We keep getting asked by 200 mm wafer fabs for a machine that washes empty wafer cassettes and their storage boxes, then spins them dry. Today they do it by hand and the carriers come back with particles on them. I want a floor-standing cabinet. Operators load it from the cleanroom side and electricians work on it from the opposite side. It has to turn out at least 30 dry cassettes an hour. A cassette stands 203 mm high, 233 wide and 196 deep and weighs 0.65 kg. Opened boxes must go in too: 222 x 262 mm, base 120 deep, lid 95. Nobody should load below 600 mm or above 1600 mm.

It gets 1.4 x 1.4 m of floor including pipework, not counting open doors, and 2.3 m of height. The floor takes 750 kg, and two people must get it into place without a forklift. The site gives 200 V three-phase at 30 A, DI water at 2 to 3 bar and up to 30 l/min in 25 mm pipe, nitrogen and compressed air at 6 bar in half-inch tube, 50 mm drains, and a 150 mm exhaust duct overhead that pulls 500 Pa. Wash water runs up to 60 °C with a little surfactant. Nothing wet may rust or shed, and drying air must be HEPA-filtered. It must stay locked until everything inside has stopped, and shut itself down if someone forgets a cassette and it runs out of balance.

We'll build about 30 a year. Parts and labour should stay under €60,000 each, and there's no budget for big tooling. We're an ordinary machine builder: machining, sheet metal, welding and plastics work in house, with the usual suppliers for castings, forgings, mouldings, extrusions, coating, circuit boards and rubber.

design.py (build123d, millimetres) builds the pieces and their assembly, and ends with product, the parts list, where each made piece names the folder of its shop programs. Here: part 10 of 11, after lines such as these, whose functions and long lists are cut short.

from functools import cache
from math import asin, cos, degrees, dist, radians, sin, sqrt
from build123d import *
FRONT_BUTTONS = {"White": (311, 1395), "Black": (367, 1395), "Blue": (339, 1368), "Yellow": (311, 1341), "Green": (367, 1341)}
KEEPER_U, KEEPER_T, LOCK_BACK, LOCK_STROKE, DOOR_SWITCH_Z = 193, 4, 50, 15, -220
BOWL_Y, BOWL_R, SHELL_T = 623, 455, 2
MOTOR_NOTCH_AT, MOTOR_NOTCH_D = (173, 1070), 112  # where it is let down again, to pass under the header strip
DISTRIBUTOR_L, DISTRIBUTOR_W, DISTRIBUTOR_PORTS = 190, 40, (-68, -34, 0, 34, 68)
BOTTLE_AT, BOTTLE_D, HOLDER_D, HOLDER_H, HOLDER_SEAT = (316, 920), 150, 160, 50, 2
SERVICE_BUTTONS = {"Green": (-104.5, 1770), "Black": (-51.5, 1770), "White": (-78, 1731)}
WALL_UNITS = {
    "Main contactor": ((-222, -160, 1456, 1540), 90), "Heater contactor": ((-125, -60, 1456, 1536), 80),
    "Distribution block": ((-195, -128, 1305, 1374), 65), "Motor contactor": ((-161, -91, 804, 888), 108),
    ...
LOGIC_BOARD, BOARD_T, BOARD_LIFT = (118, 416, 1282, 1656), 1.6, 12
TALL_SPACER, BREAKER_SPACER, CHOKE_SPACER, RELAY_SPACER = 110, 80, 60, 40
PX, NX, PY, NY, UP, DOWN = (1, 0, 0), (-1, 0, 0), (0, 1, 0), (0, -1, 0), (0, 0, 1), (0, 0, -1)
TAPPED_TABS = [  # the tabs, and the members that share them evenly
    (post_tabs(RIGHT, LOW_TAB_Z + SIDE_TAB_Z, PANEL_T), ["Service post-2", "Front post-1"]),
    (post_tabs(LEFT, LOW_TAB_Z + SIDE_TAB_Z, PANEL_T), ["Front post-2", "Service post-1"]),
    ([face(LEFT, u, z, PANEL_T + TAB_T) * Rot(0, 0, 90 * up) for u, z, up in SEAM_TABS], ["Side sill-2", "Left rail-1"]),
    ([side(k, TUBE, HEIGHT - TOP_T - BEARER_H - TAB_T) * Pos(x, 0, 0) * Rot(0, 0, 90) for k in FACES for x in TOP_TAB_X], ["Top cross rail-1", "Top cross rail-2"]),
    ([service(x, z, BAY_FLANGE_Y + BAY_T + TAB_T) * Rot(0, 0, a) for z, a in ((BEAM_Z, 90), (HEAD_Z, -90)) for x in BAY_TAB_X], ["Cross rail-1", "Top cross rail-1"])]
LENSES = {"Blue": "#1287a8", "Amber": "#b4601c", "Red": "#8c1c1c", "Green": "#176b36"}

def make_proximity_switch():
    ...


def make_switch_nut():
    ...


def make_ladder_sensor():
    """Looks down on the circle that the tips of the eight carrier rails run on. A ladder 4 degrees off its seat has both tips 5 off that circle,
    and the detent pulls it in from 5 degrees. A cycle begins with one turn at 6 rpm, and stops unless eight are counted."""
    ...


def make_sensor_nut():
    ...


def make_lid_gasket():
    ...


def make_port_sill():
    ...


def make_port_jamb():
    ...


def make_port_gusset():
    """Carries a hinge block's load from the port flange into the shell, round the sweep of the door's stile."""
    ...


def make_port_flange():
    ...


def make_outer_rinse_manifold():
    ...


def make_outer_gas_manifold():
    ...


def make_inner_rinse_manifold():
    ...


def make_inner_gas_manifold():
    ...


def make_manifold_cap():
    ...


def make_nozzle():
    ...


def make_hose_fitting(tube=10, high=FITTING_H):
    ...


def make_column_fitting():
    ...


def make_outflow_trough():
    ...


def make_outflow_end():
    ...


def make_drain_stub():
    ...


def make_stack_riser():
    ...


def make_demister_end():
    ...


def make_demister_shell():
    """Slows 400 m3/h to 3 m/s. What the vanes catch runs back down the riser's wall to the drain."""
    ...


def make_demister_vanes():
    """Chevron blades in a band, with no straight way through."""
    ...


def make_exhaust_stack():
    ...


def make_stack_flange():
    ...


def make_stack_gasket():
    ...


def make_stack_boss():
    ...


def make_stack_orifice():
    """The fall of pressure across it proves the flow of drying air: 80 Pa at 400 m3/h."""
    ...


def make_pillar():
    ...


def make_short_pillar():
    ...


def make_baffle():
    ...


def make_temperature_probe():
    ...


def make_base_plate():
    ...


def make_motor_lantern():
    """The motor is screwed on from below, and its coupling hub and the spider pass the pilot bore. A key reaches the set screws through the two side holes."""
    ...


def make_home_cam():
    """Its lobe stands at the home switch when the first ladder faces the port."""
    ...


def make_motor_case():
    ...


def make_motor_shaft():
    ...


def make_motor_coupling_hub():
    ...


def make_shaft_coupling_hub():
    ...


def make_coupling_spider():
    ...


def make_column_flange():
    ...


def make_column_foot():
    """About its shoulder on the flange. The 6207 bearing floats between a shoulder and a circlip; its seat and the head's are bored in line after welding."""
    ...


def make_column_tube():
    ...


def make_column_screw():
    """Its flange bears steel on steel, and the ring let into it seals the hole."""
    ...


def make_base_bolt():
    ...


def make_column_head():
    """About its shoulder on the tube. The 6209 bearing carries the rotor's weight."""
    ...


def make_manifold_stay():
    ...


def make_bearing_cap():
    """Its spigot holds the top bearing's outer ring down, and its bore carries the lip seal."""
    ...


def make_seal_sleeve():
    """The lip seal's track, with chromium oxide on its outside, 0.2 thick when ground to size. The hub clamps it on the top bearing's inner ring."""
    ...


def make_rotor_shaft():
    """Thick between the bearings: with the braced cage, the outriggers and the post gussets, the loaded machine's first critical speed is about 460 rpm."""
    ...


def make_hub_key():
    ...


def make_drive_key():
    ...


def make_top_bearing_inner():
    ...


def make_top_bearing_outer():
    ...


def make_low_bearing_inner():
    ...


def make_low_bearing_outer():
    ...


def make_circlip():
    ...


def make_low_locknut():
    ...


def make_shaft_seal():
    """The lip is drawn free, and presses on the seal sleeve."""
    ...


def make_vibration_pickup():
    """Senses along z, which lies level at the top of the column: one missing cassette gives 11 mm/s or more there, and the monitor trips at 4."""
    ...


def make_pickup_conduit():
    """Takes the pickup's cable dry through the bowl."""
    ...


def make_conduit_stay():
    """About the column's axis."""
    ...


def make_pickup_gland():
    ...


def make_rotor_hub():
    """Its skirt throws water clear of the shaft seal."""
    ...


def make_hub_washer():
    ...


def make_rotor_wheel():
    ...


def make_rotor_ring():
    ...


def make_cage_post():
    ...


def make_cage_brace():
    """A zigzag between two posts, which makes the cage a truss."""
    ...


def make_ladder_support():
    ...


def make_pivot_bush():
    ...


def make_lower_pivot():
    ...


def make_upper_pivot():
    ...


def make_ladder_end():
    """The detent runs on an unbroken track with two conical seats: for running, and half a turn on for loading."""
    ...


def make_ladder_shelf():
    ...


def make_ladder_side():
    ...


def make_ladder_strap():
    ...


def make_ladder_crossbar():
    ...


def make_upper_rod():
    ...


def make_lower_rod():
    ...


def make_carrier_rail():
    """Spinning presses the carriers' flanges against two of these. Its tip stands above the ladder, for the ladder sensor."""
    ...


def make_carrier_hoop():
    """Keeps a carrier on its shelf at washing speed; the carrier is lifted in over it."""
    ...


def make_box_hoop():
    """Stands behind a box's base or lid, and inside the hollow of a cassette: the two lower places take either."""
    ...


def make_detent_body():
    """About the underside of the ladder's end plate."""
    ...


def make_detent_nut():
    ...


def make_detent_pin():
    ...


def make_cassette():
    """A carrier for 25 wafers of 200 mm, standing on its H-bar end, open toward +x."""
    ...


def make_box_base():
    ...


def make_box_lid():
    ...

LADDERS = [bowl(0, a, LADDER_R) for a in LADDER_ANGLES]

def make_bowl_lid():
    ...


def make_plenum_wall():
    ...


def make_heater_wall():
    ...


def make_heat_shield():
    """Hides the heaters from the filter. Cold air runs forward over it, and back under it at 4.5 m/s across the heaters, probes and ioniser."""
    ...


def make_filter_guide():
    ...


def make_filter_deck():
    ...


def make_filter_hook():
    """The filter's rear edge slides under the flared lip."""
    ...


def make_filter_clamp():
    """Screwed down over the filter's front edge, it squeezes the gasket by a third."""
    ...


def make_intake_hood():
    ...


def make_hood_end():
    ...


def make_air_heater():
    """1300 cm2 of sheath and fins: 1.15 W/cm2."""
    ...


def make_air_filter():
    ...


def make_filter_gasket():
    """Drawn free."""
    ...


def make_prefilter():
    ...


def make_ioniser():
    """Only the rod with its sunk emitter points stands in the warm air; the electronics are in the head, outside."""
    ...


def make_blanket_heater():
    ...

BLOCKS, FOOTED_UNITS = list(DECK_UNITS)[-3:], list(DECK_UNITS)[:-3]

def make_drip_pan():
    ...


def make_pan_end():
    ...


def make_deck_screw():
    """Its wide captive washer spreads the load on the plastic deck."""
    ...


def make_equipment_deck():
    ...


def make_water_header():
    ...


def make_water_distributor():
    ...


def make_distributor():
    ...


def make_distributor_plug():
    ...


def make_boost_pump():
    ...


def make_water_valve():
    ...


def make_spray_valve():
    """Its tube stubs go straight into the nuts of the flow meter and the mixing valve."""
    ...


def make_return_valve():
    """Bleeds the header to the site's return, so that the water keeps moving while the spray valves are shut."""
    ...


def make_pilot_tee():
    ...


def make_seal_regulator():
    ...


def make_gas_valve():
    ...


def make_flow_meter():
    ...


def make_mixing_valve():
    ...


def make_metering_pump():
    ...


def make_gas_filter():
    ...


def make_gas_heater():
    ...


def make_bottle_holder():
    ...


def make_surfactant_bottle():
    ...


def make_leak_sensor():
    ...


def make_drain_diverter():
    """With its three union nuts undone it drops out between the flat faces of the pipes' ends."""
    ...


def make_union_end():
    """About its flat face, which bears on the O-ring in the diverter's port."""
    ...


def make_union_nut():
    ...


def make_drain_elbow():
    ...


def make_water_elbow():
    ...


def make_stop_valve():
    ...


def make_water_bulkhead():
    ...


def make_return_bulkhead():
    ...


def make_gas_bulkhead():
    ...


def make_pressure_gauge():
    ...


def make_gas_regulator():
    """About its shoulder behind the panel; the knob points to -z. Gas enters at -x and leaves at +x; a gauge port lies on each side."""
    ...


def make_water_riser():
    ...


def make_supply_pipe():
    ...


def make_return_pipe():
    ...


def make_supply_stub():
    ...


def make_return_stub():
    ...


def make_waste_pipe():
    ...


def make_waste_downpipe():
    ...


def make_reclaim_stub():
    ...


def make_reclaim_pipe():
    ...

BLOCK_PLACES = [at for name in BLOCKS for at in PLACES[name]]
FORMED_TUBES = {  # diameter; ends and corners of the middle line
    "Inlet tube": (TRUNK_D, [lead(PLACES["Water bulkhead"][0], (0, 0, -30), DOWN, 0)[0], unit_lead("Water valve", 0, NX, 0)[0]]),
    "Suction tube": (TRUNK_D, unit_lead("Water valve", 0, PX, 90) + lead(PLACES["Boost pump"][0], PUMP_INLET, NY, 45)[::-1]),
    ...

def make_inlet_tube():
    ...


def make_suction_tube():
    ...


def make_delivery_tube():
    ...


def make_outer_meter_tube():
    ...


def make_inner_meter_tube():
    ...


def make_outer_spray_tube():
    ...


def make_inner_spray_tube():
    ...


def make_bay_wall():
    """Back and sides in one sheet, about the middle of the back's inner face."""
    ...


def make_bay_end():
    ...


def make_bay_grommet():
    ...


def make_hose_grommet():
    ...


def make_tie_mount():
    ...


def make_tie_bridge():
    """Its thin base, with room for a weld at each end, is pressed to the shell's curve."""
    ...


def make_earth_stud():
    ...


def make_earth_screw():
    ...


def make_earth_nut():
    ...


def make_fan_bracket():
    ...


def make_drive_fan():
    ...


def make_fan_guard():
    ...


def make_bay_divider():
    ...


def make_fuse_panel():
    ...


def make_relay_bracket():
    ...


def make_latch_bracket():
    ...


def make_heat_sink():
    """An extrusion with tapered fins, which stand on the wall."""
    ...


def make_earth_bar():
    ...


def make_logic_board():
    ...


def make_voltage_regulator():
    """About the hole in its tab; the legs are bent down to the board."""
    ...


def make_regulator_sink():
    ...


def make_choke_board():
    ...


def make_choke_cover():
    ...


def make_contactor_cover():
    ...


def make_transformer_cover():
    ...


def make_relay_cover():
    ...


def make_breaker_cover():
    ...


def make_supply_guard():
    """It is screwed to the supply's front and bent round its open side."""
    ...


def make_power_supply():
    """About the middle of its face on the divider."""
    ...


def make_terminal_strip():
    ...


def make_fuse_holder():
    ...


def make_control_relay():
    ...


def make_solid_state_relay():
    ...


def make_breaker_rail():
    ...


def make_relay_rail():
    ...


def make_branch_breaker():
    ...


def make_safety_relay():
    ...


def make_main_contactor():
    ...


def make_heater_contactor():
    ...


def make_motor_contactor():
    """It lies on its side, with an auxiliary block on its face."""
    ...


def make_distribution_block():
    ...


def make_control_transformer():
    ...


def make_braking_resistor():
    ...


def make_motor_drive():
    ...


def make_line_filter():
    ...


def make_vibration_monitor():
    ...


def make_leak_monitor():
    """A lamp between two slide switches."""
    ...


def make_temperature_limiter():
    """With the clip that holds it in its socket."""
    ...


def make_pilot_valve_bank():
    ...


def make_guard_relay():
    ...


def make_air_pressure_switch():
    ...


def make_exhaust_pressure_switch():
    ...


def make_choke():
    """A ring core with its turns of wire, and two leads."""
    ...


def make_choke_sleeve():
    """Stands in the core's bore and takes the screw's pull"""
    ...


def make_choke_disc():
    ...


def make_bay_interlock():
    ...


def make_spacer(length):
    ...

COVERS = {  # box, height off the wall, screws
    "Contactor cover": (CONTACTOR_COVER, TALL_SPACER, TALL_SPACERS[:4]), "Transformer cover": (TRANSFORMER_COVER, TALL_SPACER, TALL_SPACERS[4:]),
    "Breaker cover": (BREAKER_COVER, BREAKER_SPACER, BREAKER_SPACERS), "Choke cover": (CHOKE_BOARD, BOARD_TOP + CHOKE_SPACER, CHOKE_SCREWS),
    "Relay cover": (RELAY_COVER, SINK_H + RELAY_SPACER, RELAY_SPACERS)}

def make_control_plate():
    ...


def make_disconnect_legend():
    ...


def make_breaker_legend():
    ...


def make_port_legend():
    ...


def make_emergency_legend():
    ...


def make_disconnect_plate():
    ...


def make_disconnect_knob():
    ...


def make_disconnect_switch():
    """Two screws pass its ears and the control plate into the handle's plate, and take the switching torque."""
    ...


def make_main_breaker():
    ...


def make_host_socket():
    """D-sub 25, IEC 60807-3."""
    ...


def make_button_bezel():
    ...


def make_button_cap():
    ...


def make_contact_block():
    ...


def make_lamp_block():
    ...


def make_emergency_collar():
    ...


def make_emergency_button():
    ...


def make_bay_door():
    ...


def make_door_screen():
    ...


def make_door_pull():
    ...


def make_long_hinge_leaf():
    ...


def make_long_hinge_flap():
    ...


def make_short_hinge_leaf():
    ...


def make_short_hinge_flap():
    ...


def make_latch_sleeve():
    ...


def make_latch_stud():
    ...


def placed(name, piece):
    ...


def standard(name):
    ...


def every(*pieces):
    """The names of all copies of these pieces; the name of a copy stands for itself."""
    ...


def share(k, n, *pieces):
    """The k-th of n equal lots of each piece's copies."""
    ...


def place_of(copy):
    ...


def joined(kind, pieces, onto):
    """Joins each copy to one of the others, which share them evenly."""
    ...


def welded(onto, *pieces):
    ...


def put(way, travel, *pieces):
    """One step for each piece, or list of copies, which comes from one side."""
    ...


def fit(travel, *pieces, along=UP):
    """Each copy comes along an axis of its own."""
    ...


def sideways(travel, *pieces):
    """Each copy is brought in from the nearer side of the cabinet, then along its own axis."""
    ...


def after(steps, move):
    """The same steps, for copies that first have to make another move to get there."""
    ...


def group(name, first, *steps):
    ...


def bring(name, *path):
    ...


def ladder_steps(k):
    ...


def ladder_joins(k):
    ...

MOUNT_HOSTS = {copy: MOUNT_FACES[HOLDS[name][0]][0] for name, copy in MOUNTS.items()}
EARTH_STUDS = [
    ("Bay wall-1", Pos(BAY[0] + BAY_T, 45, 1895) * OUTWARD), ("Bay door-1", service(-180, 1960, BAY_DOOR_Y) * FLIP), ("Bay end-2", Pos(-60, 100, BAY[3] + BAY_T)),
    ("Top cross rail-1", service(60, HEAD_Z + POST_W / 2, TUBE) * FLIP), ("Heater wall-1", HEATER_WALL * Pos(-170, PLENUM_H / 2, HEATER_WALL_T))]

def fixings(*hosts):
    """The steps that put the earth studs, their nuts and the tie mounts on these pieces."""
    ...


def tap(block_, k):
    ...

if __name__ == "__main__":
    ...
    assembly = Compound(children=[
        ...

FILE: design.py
        *placed("Ladder sensor", make_ladder_sensor()),  # Ladder sensor
        *placed("Sensor nut", make_sensor_nut()),  # Sensor nut
        *standard("Bowl screw"),  # Bowl screw
        *placed("Port sill", make_port_sill()),  # Port sill
        *placed("Port jamb", make_port_jamb()),  # Port jamb
        *placed("Port gusset", make_port_gusset()),  # Port gusset
        *placed("Port flange", make_port_flange()),  # Port flange
        *placed("Outer rinse manifold", make_outer_rinse_manifold()),  # Outer rinse manifold
        *placed("Outer gas manifold", make_outer_gas_manifold()),  # Outer gas manifold
        *placed("Manifold cap", make_manifold_cap()),  # Manifold cap
        *placed("Nozzle", make_nozzle()),  # Nozzle
        *placed("Outflow trough", make_outflow_trough()),  # Outflow trough
        *placed("Outflow end", make_outflow_end()),  # Outflow end
        *placed("Drain stub", make_drain_stub()),  # Drain stub
        *placed("Stack gasket", make_stack_gasket()),  # Stack gasket
        *placed("Stack flange", make_stack_flange()),  # Stack flange
        *placed("Exhaust stack", make_exhaust_stack()),  # Exhaust stack
        *placed("Stack riser", make_stack_riser()),  # Stack riser
        *placed("Demister end", make_demister_end()),  # Demister end
        *placed("Demister shell", make_demister_shell()),  # Demister shell
        *placed("Demister vanes", make_demister_vanes()),  # Demister vanes
        *placed("Stack boss", make_stack_boss()),  # Stack boss
        *placed("Stack orifice", make_stack_orifice()),  # Stack orifice
        *placed("Stack fitting", make_hose_fitting(6)),  # Stack fitting
        *standard("Socket screw M6"),  # Socket screw M6
        *placed("Pillar", make_pillar()),  # Pillar
        *placed("Short pillar", make_short_pillar()),  # Short pillar
        *placed("Baffle", make_baffle()),  # Baffle
        *standard("Baffle screw"),  # Baffle screw
        *placed("Base plate", make_base_plate()),  # Base plate
        *placed("Base bolt", make_base_bolt()),  # Base bolt
        *placed("Motor lantern", make_motor_lantern()),  # Motor lantern
        *standard("Socket screw M8"),  # Socket screw M8
        *placed("Motor case", make_motor_case()),  # Motor case
        *placed("Motor shaft", make_motor_shaft()),  # Motor shaft
        *standard("Motor screw"),  # Motor screw
        *placed("Motor coupling hub", make_motor_coupling_hub()),  # Motor coupling hub
        *placed("Coupling spider", make_coupling_spider()),  # Coupling spider
        *placed("Shaft coupling hub", make_shaft_coupling_hub()),  # Shaft coupling hub
        *standard("Set screw"),  # Set screw
        *placed("Home cam", make_home_cam()),  # Home cam
        *standard("Cam screw"),  # Cam screw
        *placed("Home switch", make_proximity_switch()),  # Home switch
        *placed("Switch nut", make_switch_nut()),  # Switch nut
        *placed("Vibration pickup", make_vibration_pickup()),  # Vibration pickup
        *placed("Pickup conduit", make_pickup_conduit()),  # Pickup conduit
        *placed("Conduit stay", make_conduit_stay()),  # Conduit stay
        *placed("Pickup gland", make_pickup_gland()),  # Pickup gland
        *placed("Column flange", make_column_flange()),  # Column flange
        *placed("Column foot", make_column_foot()),  # Column foot
        *placed("Column tube", make_column_tube()),  # Column tube
        *placed("Column head", make_column_head()),  # Column head
        *placed("Inner rinse manifold", make_inner_rinse_manifold()),  # Inner rinse manifold
        *placed("Inner gas manifold", make_inner_gas_manifold()),  # Inner gas manifold
        *placed("Manifold stay", make_manifold_stay()),  # Manifold stay
        *placed("Column fitting", make_column_fitting()),  # Column fitting
        *standard("Column seal"),  # Column seal
        *placed("Column screw", make_column_screw()),  # Column screw
        *placed("Rotor shaft", make_rotor_shaft()),  # Rotor shaft
        *placed("Top bearing inner", make_top_bearing_inner()),  # Top bearing inner
        *placed("Top bearing outer", make_top_bearing_outer()),  # Top bearing outer
        *placed("Low bearing inner", make_low_bearing_inner()),  # Low bearing inner
        *placed("Low bearing outer", make_low_bearing_outer()),  # Low bearing outer
        *placed("Circlip", make_circlip()),  # Circlip
        *placed("Seal sleeve", make_seal_sleeve()),  # Seal sleeve
        *standard("Sleeve seal"),  # Sleeve seal
        *placed("Low locknut", make_low_locknut()),  # Low locknut
        *placed("Bearing cap", make_bearing_cap()),  # Bearing cap
        *standard("Cap seal"),  # Cap seal
        *placed("Shaft seal", make_shaft_seal()),  # Shaft seal
        *standard("Cap screw"),  # Cap screw
        *placed("Hub key", make_hub_key()),  # Hub key
        *placed("Drive key", make_drive_key()),  # Drive key
        *placed("Rotor hub", make_rotor_hub()),  # Rotor hub
        *placed("Hub washer", make_hub_washer()),  # Hub washer
        *standard("Shaft screw"),  # Shaft screw
        *placed("Rotor wheel", make_rotor_wheel()),  # Rotor wheel
        *placed("Rotor ring", make_rotor_ring()),  # Rotor ring
        *placed("Cage post", make_cage_post()),  # Cage post
        *placed("Cage brace", make_cage_brace()),  # Cage brace
        *standard("Cage screw"),  # Cage screw
        *placed("Ladder support", make_ladder_support()),  # Ladder support
        *standard("Support dowel"),  # Support dowel
        *standard("Support screw"),  # Support screw
        *placed("Pivot bush", make_pivot_bush()),  # Pivot bush
        *placed("Detent body", make_detent_body()),  # Detent body
        *placed("Detent pin", make_detent_pin()),  # Detent pin
        *placed("Detent nut", make_detent_nut()),  # Detent nut
        *placed("Ladder end", make_ladder_end()),  # Ladder end
        *placed("Lower pivot", make_lower_pivot()),  # Lower pivot
        *placed("Upper pivot", make_upper_pivot()),  # Upper pivot
        *placed("Ladder side", make_ladder_side()),  # Ladder side
        *placed("Ladder shelf", make_ladder_shelf()),  # Ladder shelf
        *placed("Carrier rail", make_carrier_rail()),  # Carrier rail
        *placed("Carrier hoop", make_carrier_hoop()),  # Carrier hoop
        *placed("Box hoop", make_box_hoop()),  # Box hoop
        *placed("Ladder strap", make_ladder_strap()),  # Ladder strap
        *placed("Ladder crossbar", make_ladder_crossbar()),  # Ladder crossbar
        *standard("Bar screw"),  # Bar screw
        *placed("Upper rod", make_upper_rod()),  # Upper rod
        *placed("Lower rod", make_lower_rod()),  # Lower rod
        *placed("Cassette", make_cassette()),  # Cassette
        *placed("Box base", make_box_base()),  # Box base
        *placed("Box lid", make_box_lid()),  # Box lid
        *placed("Lid gasket", make_lid_gasket()),  # Lid gasket
        *placed("Bowl lid", make_bowl_lid()),  # Bowl lid
        *standard("Lid bolt"),  # Lid bolt
        *placed("Plenum wall", make_plenum_wall()),  # Plenum wall
        *placed("Heater wall", make_heater_wall()),  # Heater wall
        *placed("Heat shield", make_heat_shield()),  # Heat shield
        *placed("Filter deck", make_filter_deck()),  # Filter deck
        *placed("Filter guide", make_filter_guide()),  # Filter guide
        *standard("Clinch nut"),  # Clinch nut
        *placed("Air heater", make_air_heater()),  # Air heater
        *placed("Air probe", make_temperature_probe()),  # Air probe
        *placed("Ioniser", make_ioniser()),  # Ioniser
        *placed("Blanket heater", make_blanket_heater()),  # Blanket heater
        *placed("Air filter", make_air_filter()),  # Air filter
        *placed("Filter gasket", make_filter_gasket()),  # Filter gasket
        *placed("Filter hook", make_filter_hook()),  # Filter hook
        *placed("Filter clamp", make_filter_clamp()),  # Filter clamp
        *placed("Intake hood", make_intake_hood()),  # Intake hood
        *placed("Hood end", make_hood_end()),  # Hood end
        *placed("Prefilter", make_prefilter()),  # Prefilter
        *placed("Drip pan", make_drip_pan()),  # Drip pan
        *placed("Pan end", make_pan_end()),  # Pan end
        *standard("Pan washer"),  # Pan washer
        *placed("Equipment deck", make_equipment_deck()),  # Equipment deck
        *placed("Deck screw", make_deck_screw()),  # Deck screw
        *placed("Boost pump", make_boost_pump()),  # Boost pump
        *placed("Water valve", make_water_valve()),  # Water valve
        *placed("Spray valve", make_spray_valve()),  # Spray valve
        *placed("Return valve", make_return_valve()),  # Return valve
        *placed("Pilot tee", make_pilot_tee()),  # Pilot tee
        *placed("Seal regulator", make_seal_regulator()),  # Seal regulator
        *placed("Gas valve", make_gas_valve()),  # Gas valve
        *placed("Flow meter", make_flow_meter()),  # Flow meter
        *placed("Mixing valve", make_mixing_valve()),  # Mixing valve
        *placed("Metering pump", make_metering_pump()),  # Metering pump
        *placed("Gas filter", make_gas_filter()),  # Gas filter
        *placed("Gas heater", make_gas_heater()),  # Gas heater
        *standard("Equipment screw"),  # Equipment screw
        *placed("Water header", make_water_header()),  # Water header
        *placed("Water distributor", make_water_distributor()),  # Water distributor
        *placed("Distributor", make_distributor()),  # Distributor
        *standard("Distributor screw"),  # Distributor screw
        *placed("Distributor fitting", make_hose_fitting()),  # Distributor fitting
        *placed("Small fitting", make_hose_fitting(6)),  # Small fitting
        *placed("Branch fitting", make_hose_fitting(12.7)),  # Branch fitting
        *placed("Pump fitting", make_hose_fitting(19)),  # Pump fitting
        *placed("Distributor plug", make_distributor_plug()),  # Distributor plug
        *placed("Bottle holder", make_bottle_holder()),  # Bottle holder
        *placed("Surfactant bottle", make_surfactant_bottle()),  # Surfactant bottle
        *placed("Leak sensor", make_leak_sensor()),  # Leak sensor
        *placed("Drain diverter", make_drain_diverter()),  # Drain diverter
        *placed("Union end", make_union_end()),  # Union end
        *placed("Union nut", make_union_nut()),  # Union nut
        *placed("Water riser", make_water_riser()),  # Water riser
        *placed("Supply pipe", make_supply_pipe()),  # Supply pipe
        *placed("Return pipe", make_return_pipe()),  # Return pipe
        *placed("Supply stub", make_supply_stub()),  # Supply stub
        *placed("Return stub", make_return_stub()),  # Return stub
        *placed("Waste pipe", make_waste_pipe()),  # Waste pipe
        *placed("Waste downpipe", make_waste_downpipe()),  # Waste downpipe
        *placed("Reclaim stub", make_reclaim_stub()),  # Reclaim stub
        *placed("Reclaim pipe", make_reclaim_pipe()),  # Reclaim pipe
        *placed("Drain elbow", make_drain_elbow()),  # Drain elbow
        *placed("Water elbow", make_water_elbow()),  # Water elbow
        *placed("Stop valve", make_stop_valve()),  # Stop valve
        *placed("Water bulkhead", make_water_bulkhead()),  # Water bulkhead
        *placed("Inlet tube", make_inlet_tube()),  # Inlet tube
        *placed("Suction tube", make_suction_tube()),  # Suction tube
        *placed("Delivery tube", make_delivery_tube()),  # Delivery tube
        *placed("Outer meter tube", make_outer_meter_tube()),  # Outer meter tube
        *placed("Inner meter tube", make_inner_meter_tube()),  # Inner meter tube
        *placed("Outer spray tube", make_outer_spray_tube()),  # Outer spray tube
        *placed("Inner spray tube", make_inner_spray_tube()),  # Inner spray tube
        *placed("Return bulkhead", make_return_bulkhead()),  # Return bulkhead
        *placed("Gas bulkhead", make_gas_bulkhead()),  # Gas bulkhead
        *placed("Pressure gauge", make_pressure_gauge()),  # Pressure gauge
        *placed("Gas regulator", make_gas_regulator()),  # Gas regulator
        *placed("Bay wall", make_bay_wall()),  # Bay wall
        *placed("Bay end", make_bay_end()),  # Bay end
        *placed("Bay grommet", make_bay_grommet()),  # Bay grommet
        *placed("Hose grommet", make_hose_grommet()),  # Hose grommet
        *standard("Sheet screw"),  # Sheet screw
        *placed("Main contactor", make_main_contactor()),  # Main contactor
        *placed("Heater contactor", make_heater_contactor()),  # Heater contactor
        *placed("Distribution block", make_distribution_block()),  # Distribution block
        *placed("Motor contactor", make_motor_contactor()),  # Motor contactor
        *placed("Control transformer", make_control_transformer()),  # Control transformer
        *placed("Motor drive", make_motor_drive()),  # Motor drive
        *placed("Line filter", make_line_filter()),  # Line filter
        *placed("Vibration monitor", make_vibration_monitor()),  # Vibration monitor
        *placed("Leak monitor", make_leak_monitor()),  # Leak monitor
        *placed("Temperature limiter", make_temperature_limiter()),  # Temperature limiter
        *placed("Pilot valve bank", make_pilot_valve_bank()),  # Pilot valve bank
        *placed("Air pressure switch", make_air_pressure_switch()),  # Air pressure switch
        *placed("Exhaust pressure switch", make_exhaust_pressure_switch()),  # Exhaust pressure switch
        *placed("Guard relay", make_guard_relay()),  # Guard relay
        *placed("Braking resistor", make_braking_resistor()),  # Braking resistor
        *standard("Short bay screw"),  # Short bay screw
        *placed("Fan bracket", make_fan_bracket()),  # Fan bracket
        *placed("Drive fan", make_drive_fan()),  # Drive fan
        *placed("Fan guard", make_fan_guard()),  # Fan guard
        *standard("Fan screw"),  # Fan screw
        *placed("Breaker rail", make_breaker_rail()),  # Breaker rail
        *placed("Relay rail", make_relay_rail()),  # Relay rail
        *placed("Branch breaker", make_branch_breaker()),  # Branch breaker
        *placed("Safety relay", make_safety_relay()),  # Safety relay
        *placed("Earth bar", make_earth_bar()),  # Earth bar
        *standard("Long bay screw"),  # Long bay screw
        *placed("Earth screw", make_earth_screw()),  # Earth screw
        *placed("Heat sink", make_heat_sink()),  # Heat sink
        *standard("Heat sink screw"),  # Heat sink screw
        *placed("Solid state relay", make_solid_state_relay()),  # Solid state relay
        *placed("Board spacer", make_spacer(BOARD_LIFT)),  # Board spacer
        *placed("Logic board", make_logic_board()),  # Logic board
        *standard("Medium bay screw"),  # Medium bay screw
        *placed("Regulator sink", make_regulator_sink()),  # Regulator sink
        *placed("Voltage regulator", make_voltage_regulator()),  # Voltage regulator
        *standard("Regulator screw"),  # Regulator screw
        *standard("Regulator nut"),  # Regulator nut
        *placed("Choke board", make_choke_board()),  # Choke board
        *placed("Choke", make_choke()),  # Choke
        *placed("Choke sleeve", make_choke_sleeve()),  # Choke sleeve
        *placed("Choke disc", make_choke_disc()),  # Choke disc
        *standard("Choke screw"),  # Choke screw
        *standard("Choke nut"),  # Choke nut
        *placed("Choke spacer", make_spacer(CHOKE_SPACER)),  # Choke spacer
        *placed("Tall spacer", make_spacer(TALL_SPACER)),  # Tall spacer
        *placed("Breaker spacer", make_spacer(BREAKER_SPACER)),  # Breaker spacer
        *placed("Relay spacer", make_spacer(RELAY_SPACER)),  # Relay spacer
        *placed("Contactor cover", make_contactor_cover()),  # Contactor cover
        *placed("Transformer cover", make_transformer_cover()),  # Transformer cover
        *placed("Breaker cover", make_breaker_cover()),  # Breaker cover
        *placed("Choke cover", make_choke_cover()),  # Choke cover
        *placed("Relay cover", make_relay_cover()),  # Relay cover
        *placed("Latch bracket", make_latch_bracket()),  # Latch bracket
        *placed("Bay interlock", make_bay_interlock()),  # Bay interlock
        *placed("Bay divider", make_bay_divider()),  # Bay divider
        *placed("Valve supply", make_power_supply()),  # Valve supply
        *placed("Logic supply", make_power_supply()),  # Logic supply
        *placed("Supply guard", make_supply_guard()),  # Supply guard
        *standard("Supply guard screw"),  # Supply guard screw
        *placed("Terminal strip", make_terminal_strip()),  # Terminal strip
        *placed("Fuse panel", make_fuse_panel()),  # Fuse panel
        *placed("Fuse holder", make_fuse_holder()),  # Fuse holder
        *placed("Relay bracket", make_relay_bracket()),  # Relay bracket
        *placed("Control relay", make_control_relay()),  # Control relay
        *placed("Control plate", make_control_plate()),  # Control plate
        *standard("Control plate screw"),  # Control plate screw
        *placed("Disconnect legend", make_disconnect_legend()),  # Disconnect legend
        *placed("Breaker legend", make_breaker_legend()),  # Breaker legend
        *placed("Port legend", make_port_legend()),  # Port legend
        *standard("Small screw"),  # Small screw
        *placed("Emergency legend", make_emergency_legend()),  # Emergency legend
        *placed("Disconnect plate", make_disconnect_plate()),  # Disconnect plate
        *placed("Disconnect knob", make_disconnect_knob()),  # Disconnect knob
        *placed("Disconnect switch", make_disconnect_switch()),  # Disconnect switch
        *standard("Disconnect screw"),  # Disconnect screw
        *placed("Main breaker", make_main_breaker()),  # Main breaker
        *standard("Breaker screw"),  # Breaker screw
        *placed("Host socket", make_host_socket()),  # Host socket
        *placed("Button bezel", make_button_bezel()),  # Button bezel
        *placed("Green button", make_button_cap()),  # Green button
        *placed("Black button", make_button_cap()),  # Black button
        *placed("White button", make_button_cap()),  # White button
        *placed("Blue button", make_button_cap()),  # Blue button
        *placed("Yellow button", make_button_cap()),  # Yellow button
        *placed("Emergency collar", make_emergency_collar()),  # Emergency collar
        *placed("Emergency button", make_emergency_button()),  # Emergency button
        *placed("Contact block", make_contact_block()),  # Contact block
        *placed("Lamp block", make_lamp_block()),  # Lamp block
        *placed("Bay door", make_bay_door()),  # Bay door
        *placed("Door screen", make_door_screen()),  # Door screen
        *standard("Screen screw"),  # Screen screw
        *placed("Door pull", make_door_pull()),  # Door pull
        *placed("Long hinge leaf", make_long_hinge_leaf()),  # Long hinge leaf
        *placed("Long hinge flap", make_long_hinge_flap()),  # Long hinge flap
        *placed("Short hinge leaf", make_short_hinge_leaf()),  # Short hinge leaf
        *placed("Short hinge flap", make_short_hinge_flap()),  # Short hinge flap
        *standard("Piano hinge screw"),  # Piano hinge screw
        *placed("Latch sleeve", make_latch_sleeve()),  # Latch sleeve
        *placed("Latch stud", make_latch_stud()),  # Latch stud
        *placed("Tie mount", make_tie_mount()),  # Tie mount
        *placed("Tie saddle", make_tie_mount()),  # Tie saddle
        *placed("Tie bridge", make_tie_bridge()),  # Tie bridge
        *placed("Earth stud", make_earth_stud()),  # Earth stud
        *placed("Earth nut", make_earth_nut()),  # Earth nut
    ])

    sills, top_rails = ["Service sill-1", "Front sill-1"], every("Top cross rail")
    posts = every("Service post", "Front post")
    joins = [
        # MIG-welded frame and guard
        *[[a, b, "weld"] for ends, sides in ((sills, "Side sill"), (top_rails, "Top side rail")) for a in ends for b in every(sides)],
        *joined("weld", posts, sills), *joined("weld", posts, "Cross rail"), *joined("weld", posts, top_rails),
        *[[a, b, "weld"] for a in every("Right rail", "Left rail", "Drive beam") for b in every("Cross rail")],
        *[[a, b, "weld"] for a in every("Pan bearer") for b in sills], *welded(["Side sill-1", "Side sill-2", "Side sill-2"], "Pillar plate"),
        *welded("Cross rail", "Header strip"), *joined("weld", "Corner plate", sills), *joined("weld", "Bowl pad", ["Right rail", "Left rail"]),
        *welded(posts, "Post gusset"), *welded(sills, "Post gusset"), *welded("Cross rail", "Post gusset"),
        *welded("Service post", "Plain tab"), *welded("Drive beam", "Beam sleeve", "Outrigger"), *welded(["Left rail", "Right rail"], "Outrigger"), *welded("Corner plate", "Foot boss"),
        *joined("weld", "Tapped tab", [members[2 * k // len(places)] for places, members in TAPPED_TABS for k in range(len(places))]),
        *welded("Guard bar", "Guard arm"), *welded("Guard rail", "Guard arm", "Guard leg"), *welded("Guard leg", "Guard leg plate"),
        # panels and doors
        *joined("press", "Service panel insert", "Service panel"), *joined("press", "Pot magnet", "Lower panel"),
        *joined("press", "Front panel insert", "Front panel"), *joined("press", "Grille magnet", "Grille frame"), *joined("magnet", "Grille magnet", ["Left cleat", "Right cleat"]),
        *joined("magnet", "Pot magnet", "Post gusset"),
        *joined("snap", "Panel pull", "Lower panel"), *joined("snap", "Door pull", "Bay door"), *joined("glue", "Keypad", "Console"),
        *welded("Door liner", "Door stile", "Door rail", "Door boss", "Door keeper"), *[[a, b, "weld"] for a in every("Door stile") for b in every("Door rail")],
        *welded("Door rail", "Hinge arm"), *welded("Door stile-1", "Door quadrant"), *welded("Door stile-2", "Door keeper"),
        *joined("glue", "Door buffer", "Port flange"),
        *joined("press", "Hinge bush", "Hinge arm"), *joined("glue", "Door seal", "Port flange"), *joined("glue", ["Pane gasket", "Door magnet"], "Door pane"), *joined("press", "Latch sleeve", "Bay door"),
        # TIG-welded bowl, column, ladders and air unit
        *welded("Bowl floor", "Bowl shell", "Outer rinse manifold", "Outer gas manifold", "Outflow trough", "Outflow end", "Column seat", "Sloped floor"),
        *welded("Sloped floor", "Column seat", "Bowl shell", "Baffle pillar"), *welded("Port flange", "Inner retainer", "Outer retainer", "Lock eye"),
        *welded("Bowl shell", "Bowl rim", "Port sill", "Port jamb", "Port gusset", "Outer rinse manifold", "Outer gas manifold"), *welded("Port flange", "Port sill", "Port jamb", "Port gusset"),
        *joined("weld", "Manifold cap", ["Outer rinse manifold", "Outer gas manifold"]), *welded("Outflow trough", "Outflow end", "Drain stub"),
        *welded("Stack riser", "Stack flange", "Demister end-1"), *welded("Demister shell", "Demister end", "Demister vanes"), *welded("Exhaust stack", "Demister end-2", "Stack boss", "Stack orifice"),
        *[[brace, every("Cage post")[(k + ahead) % len(LADDERS)], "weld"] for k, brace in enumerate(every("Cage brace")) for ahead in (0, 1)],
        *welded("Column flange", "Column foot", "Inner rinse manifold", "Inner gas manifold"), *welded("Column tube", "Column foot", "Column head", "Pickup boss", "Conduit stay"),
        *welded("Pickup conduit", "Column flange", "Conduit stay"),
        *welded("Manifold stay", "Column head", "Inner rinse manifold", "Inner gas manifold"),
        *[join for k in range(len(LADDERS)) for join in ladder_joins(k)],
        *welded("Bowl lid", "Plenum wall", "Heater wall", "Sensor well"), *welded("Filter deck", "Plenum wall", "Filter guide", "Filter hook", "Prefilter stop"), *welded("Heat shield", "Plenum wall", "Heater wall"), *welded("Heater wall", "Plenum wall"),
        [*every("Plenum wall"), "weld"], *welded("Intake hood", "Hood end"),
        *joined("press", "Deck nut", "Filter deck"), *joined("glue", "Blanket heater", "Bowl lid"), *joined("rests", "Prefilter", "Filter deck"), *joined("glue", "Filter gasket", "Air filter"),
        # drive
        *joined("press", ["Top bearing inner", "Low bearing inner"], "Rotor shaft"), *joined("press", ["Shaft seal", "Cap seal"], "Bearing cap"),
        *joined("snap", "Circlip", "Column foot"), *joined("press", "Pivot bush", "Ladder support"), *joined("press", "Support dowel", ["Rotor ring", "Rotor wheel"]),
        # fluid bay: hot-gas welded PP, solvent-cemented PVC and PVC-C
        *welded("Drip pan", "Pan end", "Pillar"), *welded("Equipment deck", "Bottle holder"), *welded("Pipe panel", "Drip apron"),
        *joined("rests", "Surfactant bottle", "Equipment deck"), *joined("glue", "Leak sensor", "Drip pan"),
        *joined("glue", ["Supply stub", "Return stub"], ["Water bulkhead", "Return bulkhead"]), *joined("glue", ["Supply stub", "Supply pipe", "Return stub", "Return pipe"], "Water elbow"),
        *[[f"{tube}-1", end, "crimp"] for tube, ends in zip(FORMED_TUBES, (  # each compression nut closes its ferrule round the tube
            ("Water bulkhead-1", "Water valve-1"), ("Water valve-1", "Boost pump-1"), ("Boost pump-1", "Pump fitting-1"), ("Branch fitting-2", "Flow meter-1"),
            ("Branch fitting-1", "Flow meter-2"), ("Mixing valve-1", "Branch fitting-3"), ("Mixing valve-2", "Branch fitting-4"))) for end in ends],
        *joined("glue", ["Supply pipe", "Return pipe"], "Stop valve"), *joined("glue", "Water riser", "Stop valve"),
        *joined("glue", ["Waste pipe", "Reclaim stub"], "Union end"), *joined("glue", ["Waste pipe", "Waste downpipe", "Reclaim stub", "Reclaim pipe"], "Drain elbow"),
        # electrical bay
        *welded("Bay wall", "Bay end"), *joined("snap", "Branch breaker", "Breaker rail"), *joined("snap", "Safety relay", "Relay rail"),
        *joined("press", "Heat sink nut", "Bay wall"), *joined("snap", "Fuse holder", "Fuse panel"), *joined("snap", "Control relay", "Relay bracket"),
        *joined("solder", "Choke", "Choke board"), *joined("solder", "Voltage regulator", "Logic board"),
        # what holds and earths the wiring
        *joined("snap", every("Bay grommet")[:4], "Bay end"), *joined("snap", [*every("Bay grommet")[4:-1], "Hose grommet"], "Bay wall"), *joined("snap", every("Bay grommet")[-1], "Bay divider"),
        *[[copy, MOUNT_HOSTS[copy], "glue"] for copy in every("Tie mount")], *welded("Front panel", "Tie saddle"), *welded("Bowl shell", "Tie bridge"),
        *joined("weld", "Earth stud", [host for host, _ in EARTH_STUDS]),
    ]

    order = [
        {"put": ["Service sill-1"]},
        *put(UP, 80, "Side sill", "Front sill", "Corner plate", "Pan bearer", "Pillar plate", posts), *fit(80, "Cross rail", "Right rail", "Left rail", along=NY),
        *fit(40, "Post gusset"), *fit(80, "Header strip", along=NY),
        *put(DOWN, 50, "Foot boss"), *put(UP, 80, "Drive beam", "Outrigger", "Beam sleeve", "Bowl pad", "Top cross rail", "Top side rail"), *fit(40, "Plain tab", "Tapped tab"),
        *fixings("Top cross rail", "Cross rail", "Drive beam", "Outrigger"),
        *[step for k in range(1, 5) for step in (group(f"foot {k}", f"Levelling foot-{k}", put(UP, 60, f"Foot nut-{k}")), *put(DOWN, 60, f"@foot {k}", [f"Castor fork-{k}", f"Castor wheel-{k}"]))],

        group("fluid bay", "Drip pan", put(UP, 50, "Pan end", "Pillar", "Leak sensor"), group("deck", "Equipment deck", fit(30, "Bottle holder")), put(UP, 50, "@deck"),
              *[[group(f"distributor {k + 1}", copy, fit(20, share(k, len(BLOCK_PLACES), "Distributor plug"), [tap(k + 1, i + 1)["on"] for i in range(len(DISTRIBUTOR_PORTS))])),
                 *put(UP, 80, f"@distributor {k + 1}")] for k, copy in enumerate(every(*BLOCKS))],
              *[[group(f"spray line {k}", f"Spray valve-{k}", put(NX, 20, f"Flow meter-{k}"), put(PX, 20, f"Mixing valve-{k}")), *put(UP, 80, f"@spray line {k}")] for k in (1, 2)],
              fit(80, "Deck screw", *[name for name in FOOTED_UNITS if name not in ("Flow meter", "Spray valve", "Mixing valve")], "Equipment screw", "Distributor screw")),
        bring("@fluid bay", (0, -3, 0), (1100, 0, 0)), *fit(20, "Pan washer", "Pan screw"),
        group("drive", "Motor lantern", fit(70, "Home switch", "Switch nut-3"), fit(50, "Base plate", "Lantern screw")),
        *put(UP, 150, "@drive"), *fit(75, "Base bolt"),

        group("bowl", "Bowl floor", put(DOWN, 50, "Outflow trough", "Outflow end", "Drain stub"), put(UP, 50, "Column seat", "Sloped floor", "Baffle pillar", "Bowl shell", "Bowl rim"),
              put(PY, 80, "Port sill", "Port jamb", "Port gusset", "Port flange"), fit(50, "Outer rinse manifold", "Outer gas manifold", along=NX), fit(20, "Manifold cap"), fixings("Bowl shell"), fit(20, "Floor fitting"),
              after(fit(100, "Outer nozzle"), (0, 0, 1100)), put(NX, 60, "Lock eye"), put(PY, 50, "Inner retainer", "Outer retainer"),
              put(PY, 50, "Door seal", "Hinge block", "Door switch", "Safety switch"), after(fit(35, every("Switch nut")[:2]), (-200, 0, 0)),
              sideways(20, "Hinge block screw"), after(fit(5, "Door buffer"), (200, 0, 0))),
        bring("@bowl", (0, 0, 155), (0, 1200, 0)), *sideways(25, "Bowl screw"),
        group("column", "Column flange", put(UP, 50, "Column foot", "Column tube", "Column head"), fit(50, "Inner rinse manifold", "Inner gas manifold", along=PX),
              fit(60, "Conduit stay", along=PX), fit(850, "Pickup conduit"), fit(50, "Pickup boss", "Manifold stay", "Pickup gland", "Vibration pickup", "Inner nozzle", "Column fitting"),
              group("shaft", "Rotor shaft", put(UP, 110, ["Top bearing inner", "Top bearing outer"], "Sleeve seal", "Seal sleeve")), put(UP, 1150, "@shaft"),
              put(DOWN, 120, ["Low bearing inner", "Low bearing outer"], "Circlip", "Low locknut"), group("cap", "Bearing cap", fit(20, "Shaft seal"), put(DOWN, 20, "Cap seal")), put(UP, 90, "@cap", "Cap screw"),
              put(PX, 20, "Hub key", "Drive key"), put(DOWN, 120, "Shaft coupling hub", "Home cam", "Column seal"), fit(30, "Set screw-2", "Cam screw")),
        *put(UP, 1600, "@column"), *fit(50, "Column screw"), bring("Baffle", (0, 0, 1200), (0, -20, 0), (0, 0, 250)), *fit(20, "Baffle screw"),
        {"group": "motor", "steps": [{"put": every("Motor case", "Motor shaft")}, *fit(60, "Motor coupling hub", "Set screw-1", "Coupling spider")]},
        bring("@motor", (0, 0, -70), (160, 0, 0), (0, 0, 60), (MOTOR_NOTCH_AT[0] - 160, 0, 0), (0, MOTOR_NOTCH_AT[1] - BOWL_Y, 0), (0, 0, -50), (0, 200, 0)),
        *[step for k, y in enumerate((-800, 700)) for step in after(fit(25, share(k, 2, "Motor screw")), (0, y, 0))], bring("Surfactant bottle", (0, 0, HOLDER_H + 5), (0, 400, 0)),
        group("rotor", "Rotor ring", put(UP, 50, "Cage post"), group("wheel", "Rotor wheel", put(DOWN, 50, "Rotor hub"), fit(30, "Hub screw")), put(UP, 50, "@wheel"), fit(35, "Cage screw", "Cage brace"),
              fit(30, *[share(0, 2, name) for name in ("Support dowel", "Ladder support", "Support screw", "Pivot bush")]), put(DOWN, 40, *[[f"Detent body-{k}", f"Detent pin-{k}"] for k in range(1, 5)], "Detent nut"),
              *[ladder_steps(k) for k in range(len(LADDERS))], put(UP, 30, *[share(1, 2, name) for name in ("Pivot bush", "Support dowel", "Ladder support", "Support screw")])),
        *put(UP, 1450, "@rotor"), *fit(40, "Hub washer", "Shaft screw", "Lid gasket"),

        group("lid", "Bowl lid", put(DOWN, 20, "Sensor well"), put(UP, 50, *every("Plenum wall")), fit(50, "Heater wall", "Heat shield"), group("filter deck", "Filter deck", fit(10, "Deck nut", "Filter guide", "Filter hook"), fit(90, "Prefilter stop")),
              put(UP, 50, "@filter deck"), fixings("Heater wall", "Filter deck"), put(UP, 40, "Blanket heater"), fit(600, "Air heater", "Air probe", "Ioniser"), put(DOWN, 45, "Ladder sensor", "Sensor nut")),
        bring("@lid", (0, 0, 120), (0, 300, 0), (0, 0, -45), (0, 800, 0)), *sideways(15, "Lid bolt"),
        group("hood", "Intake hood", fit(30, "Hood end")), bring("@hood", (0, 0, 5), (0, -65, 0), (0, 0, 260)), *fit(15, "Hood screw"),
        *put(UP, 30, "Stack gasket"), group("stack", "Stack flange", fit(130, "Stack riser", "Demister end-1", "Demister shell", "Demister vanes", "Demister end-2", "Exhaust stack"), fit(1300, "Stack orifice"), fit(90, "Stack boss")),
        bring("@stack", (0, 0, 5), (0, -16, 0), (0, 0, 1155), (60, 6, 0), (0, 0, 350)),
        *[step for k, way in enumerate(((0, -250, 0), (-250, 0, 0))) for step in after(fit(15, share(k, 2, "Stack screw")), way)], *fit(80, "Stack fitting"),

        group("bay", "Bay wall", fit(50, "Bay end", along=DOWN), fit(20, every("Bay grommet")[:-1], "Hose grommet", along=DOWN), fit(10, "Heat sink nut"), fixings("Bay wall", "Bay end"),
              group("lower latch", "Latch bracket-1", put(NX, 30, "Bay interlock"), fit(15, "Interlock screw"), fixings("Latch bracket")),
              group("fan", "Fan bracket", fit(50, "Drive fan", "Fan guard", "Fan screw")),
              put(NY, 150, "@lower latch", "Latch bracket-2", "@fan", "Breaker rail", "Relay rail", "Bracket screw"),
              put(NY, 150, "Earth bar", "Earth bar screw", "Earth screw", list(WALL_UNITS), "Unit screw", "Branch breaker", "Safety relay"),
              put(NY, 150, "Heat sink", "Heat sink screw", "Solid state relay", "Relay screw", "Board spacer"), fixings("Heat sink", "Vibration monitor"),
              group("logic", "Logic board", fit(20, "Regulator sink", "Voltage regulator", "Regulator screw", "Regulator nut")), put(NY, 150, "@logic", "Board screw"),
              group("choke", "Choke board", fit(50, "Choke", "Choke sleeve", "Choke disc", "Choke screw", "Choke nut")),
              group("divider", "Bay divider", fit(20, every("Bay grommet")[-1]), fixings("Bay divider"), put(PX, 50, "Fuse panel", "Relay bracket", "Valve supply", "Logic supply", "Terminal strip"),
                    fit(15, "Divider unit screw"), fit(50, "Fuse holder", "Control relay", "Supply guard", "Supply guard screw")),
              put(NY, 150, "@choke", "@divider"), fit(10, "Divider screw"), put(NY, 150, "Choke spacer", "Tall spacer", "Breaker spacer", "Relay spacer", list(COVERS), "Cover screw")),
        *put(NY, 200, "@bay"), *fit(15, "Bay screw"),
        group("service panel", "Service panel", fit(15, "Service panel insert")), *put(NY, 50, "@service panel"), *sideways(75, "Service panel screw"),
        group("control plate", "Control plate", fit(30, "Disconnect legend", "Breaker legend", "Port legend", "Emergency legend", "Legend screw", "Host socket", "Jack screw"),
              put(NY, 40, ["Disconnect plate", "Disconnect knob"], ["Emergency collar-1", "Emergency button-1"], every("Button bezel")[:3], [f"{colour} button-1" for colour in SERVICE_BUTTONS]),
              put(PY, 40, "Disconnect switch", "Main breaker", every("Contact block")[:3], "Lamp block"), fit(70, "Disconnect screw"), fit(20, "Breaker screw")),
        *put(NY, 100, "@control plate"), *fit(15, "Control plate screw"),
        group("bay door", "Bay door", put(NX, 20, ["Long hinge leaf", "Long hinge flap"], ["Short hinge leaf", "Short hinge flap"], "Flap screw"),
              put(NY, 30, "Door screen", "Screen screw", "Door pull", "Latch sleeve"), fixings("Bay door")),
        *put(NY, 50, "@bay door"), *fit(15, "Hinge screw"),
        *[{**put(NY, 30, stud)[0], "turn": {"at": place_of(stud).position, "axis": NY, "angle": 90}} for stud in every("Latch stud")],

        {"put": every("Lock cylinder", "Lock pin"), "path": [(0, 0, -25), (-100, 0, 0), (0, 100, 0)]}, *fit(15, "Lock screw"),
        group("loading door", "Door liner", put(NY, 60, "Door boss", "Door stile", "Door rail", "Door keeper"), put(PX, 30, "Door quadrant"), put(PY, 60, "Hinge arm"), fit(30, "Hinge bush"),
              group("pane", "Door pane", put(NY, 20, "Pane gasket", "Door magnet")), put(PY, 30, "@pane"),
              group("door frame", "Door frame", fit(30, "Door handle", "Handle screw")), put(PY, 40, "@door frame", "Door screw")),
        {**put(PY, 100, "@loading door")[0], "aside": {"Lock pin-1": (0, 0, -LOCK_STROKE)}}, *after(fit(20, "Hinge pin"), (0, 40, 0)),
        *put(PY, 60, "Left cleat", "Right cleat"), *after(fit(45, "Cleat screw"), (0, 60, 0)),
        group("grille", "Grille frame", put(NY, 20, "Grille magnet", "Grille", "Grille screw")),
        group("front panel", "Front panel", put(NY, 20, "Front panel insert", "Button plate", "Button plate screw"),
              put(PY, 40, every("Button bezel")[3:], [every(f"{colour} button")[-1] for colour in FRONT_BUTTONS], "Console", "Keypad", ["Emergency collar-2", "Emergency button-2"],
                  "Tag plate", "Tag screw", "Tower body", [f"{colour} lens" for colour in LENSES]),
              put(NY, 40, "Console screw", "Tower screw", "Display", "Display screw", every("Contact block")[3:]), fixings("Front panel")),
        *put(PY, 120, "@front panel"), *sideways(75, "Front panel screw"),

        *put(DOWN, 30, "Drain diverter"), *fit(50, "Union end", "Union nut"), *put(PY, 40, "Reclaim stub", "Drain elbow-2"), *put(NX, 100, "Inlet tube"),
        group("pipe panel", "Pipe panel", put(PX, 30, "Drip apron"), fit(50, "Water bulkhead", "Return bulkhead")), *put(NX, 100, "@pipe panel"),
        group("facility panel", "Facility panel", fit(50, "Gas bulkhead", "Pressure gauge", "Gas regulator")), *put(NX, 100, "@facility panel"), *fit(20, "Facility panel screw"),
        *put(NX, 200, "Waste pipe", "Reclaim pipe", "Drain elbow-1", "Supply stub", "Return stub", "Water elbow"), *put(PY, 60, "Supply pipe", "Return pipe", "Stop valve-2", "Stop valve-1"),
        *put(DOWN, 60, "Waste downpipe", "Water riser"), *put(UP, 60, *list(FORMED_TUBES)[1:]),
        group("guard", "Guard bar", put(NX, 50, "Guard arm", "Guard rail"), put(DOWN, 50, "Guard leg", "Guard leg plate", "Guard foot nut", "Guard foot")),
        *put(NX, 300, "@guard"), *fit(20, "Guard screw"),
        group("roof", "Top panel", fit(20, "Conduit hub", "Conduit nut")),
        *fit(60, "Side panel", "Skirt panel", "Roof bearer"), *put(UP, 60, "@roof"), *fit(30, "Side panel screw", "Top panel screw"),
        *put(PY, 850, ["Air filter", "Filter gasket"]), *after(fit(15, "Filter clamp", "Filter clamp screw"), (0, 250, 0)), *put(PY, 120, "Prefilter", "@grille"),
        *[step for k, way in enumerate((NY, PY)) for step in (
            group(f"lower panel {k + 1}", f"Lower panel-{k + 1}", fit(30, *[share(k, 2, name) for name in ("Pot magnet", "Panel pull")])), *put(way, 50, f"@lower panel {k + 1}"))],
        *fit(20, "Trim screw"), *fit(60, "Floor bracket", "Floor anchor", along=NY), *fit(20, "Bracket bolt"),
    ]

    product = {
        "name": "Wafer cassette and box cleaner",
        "yearly": 30,
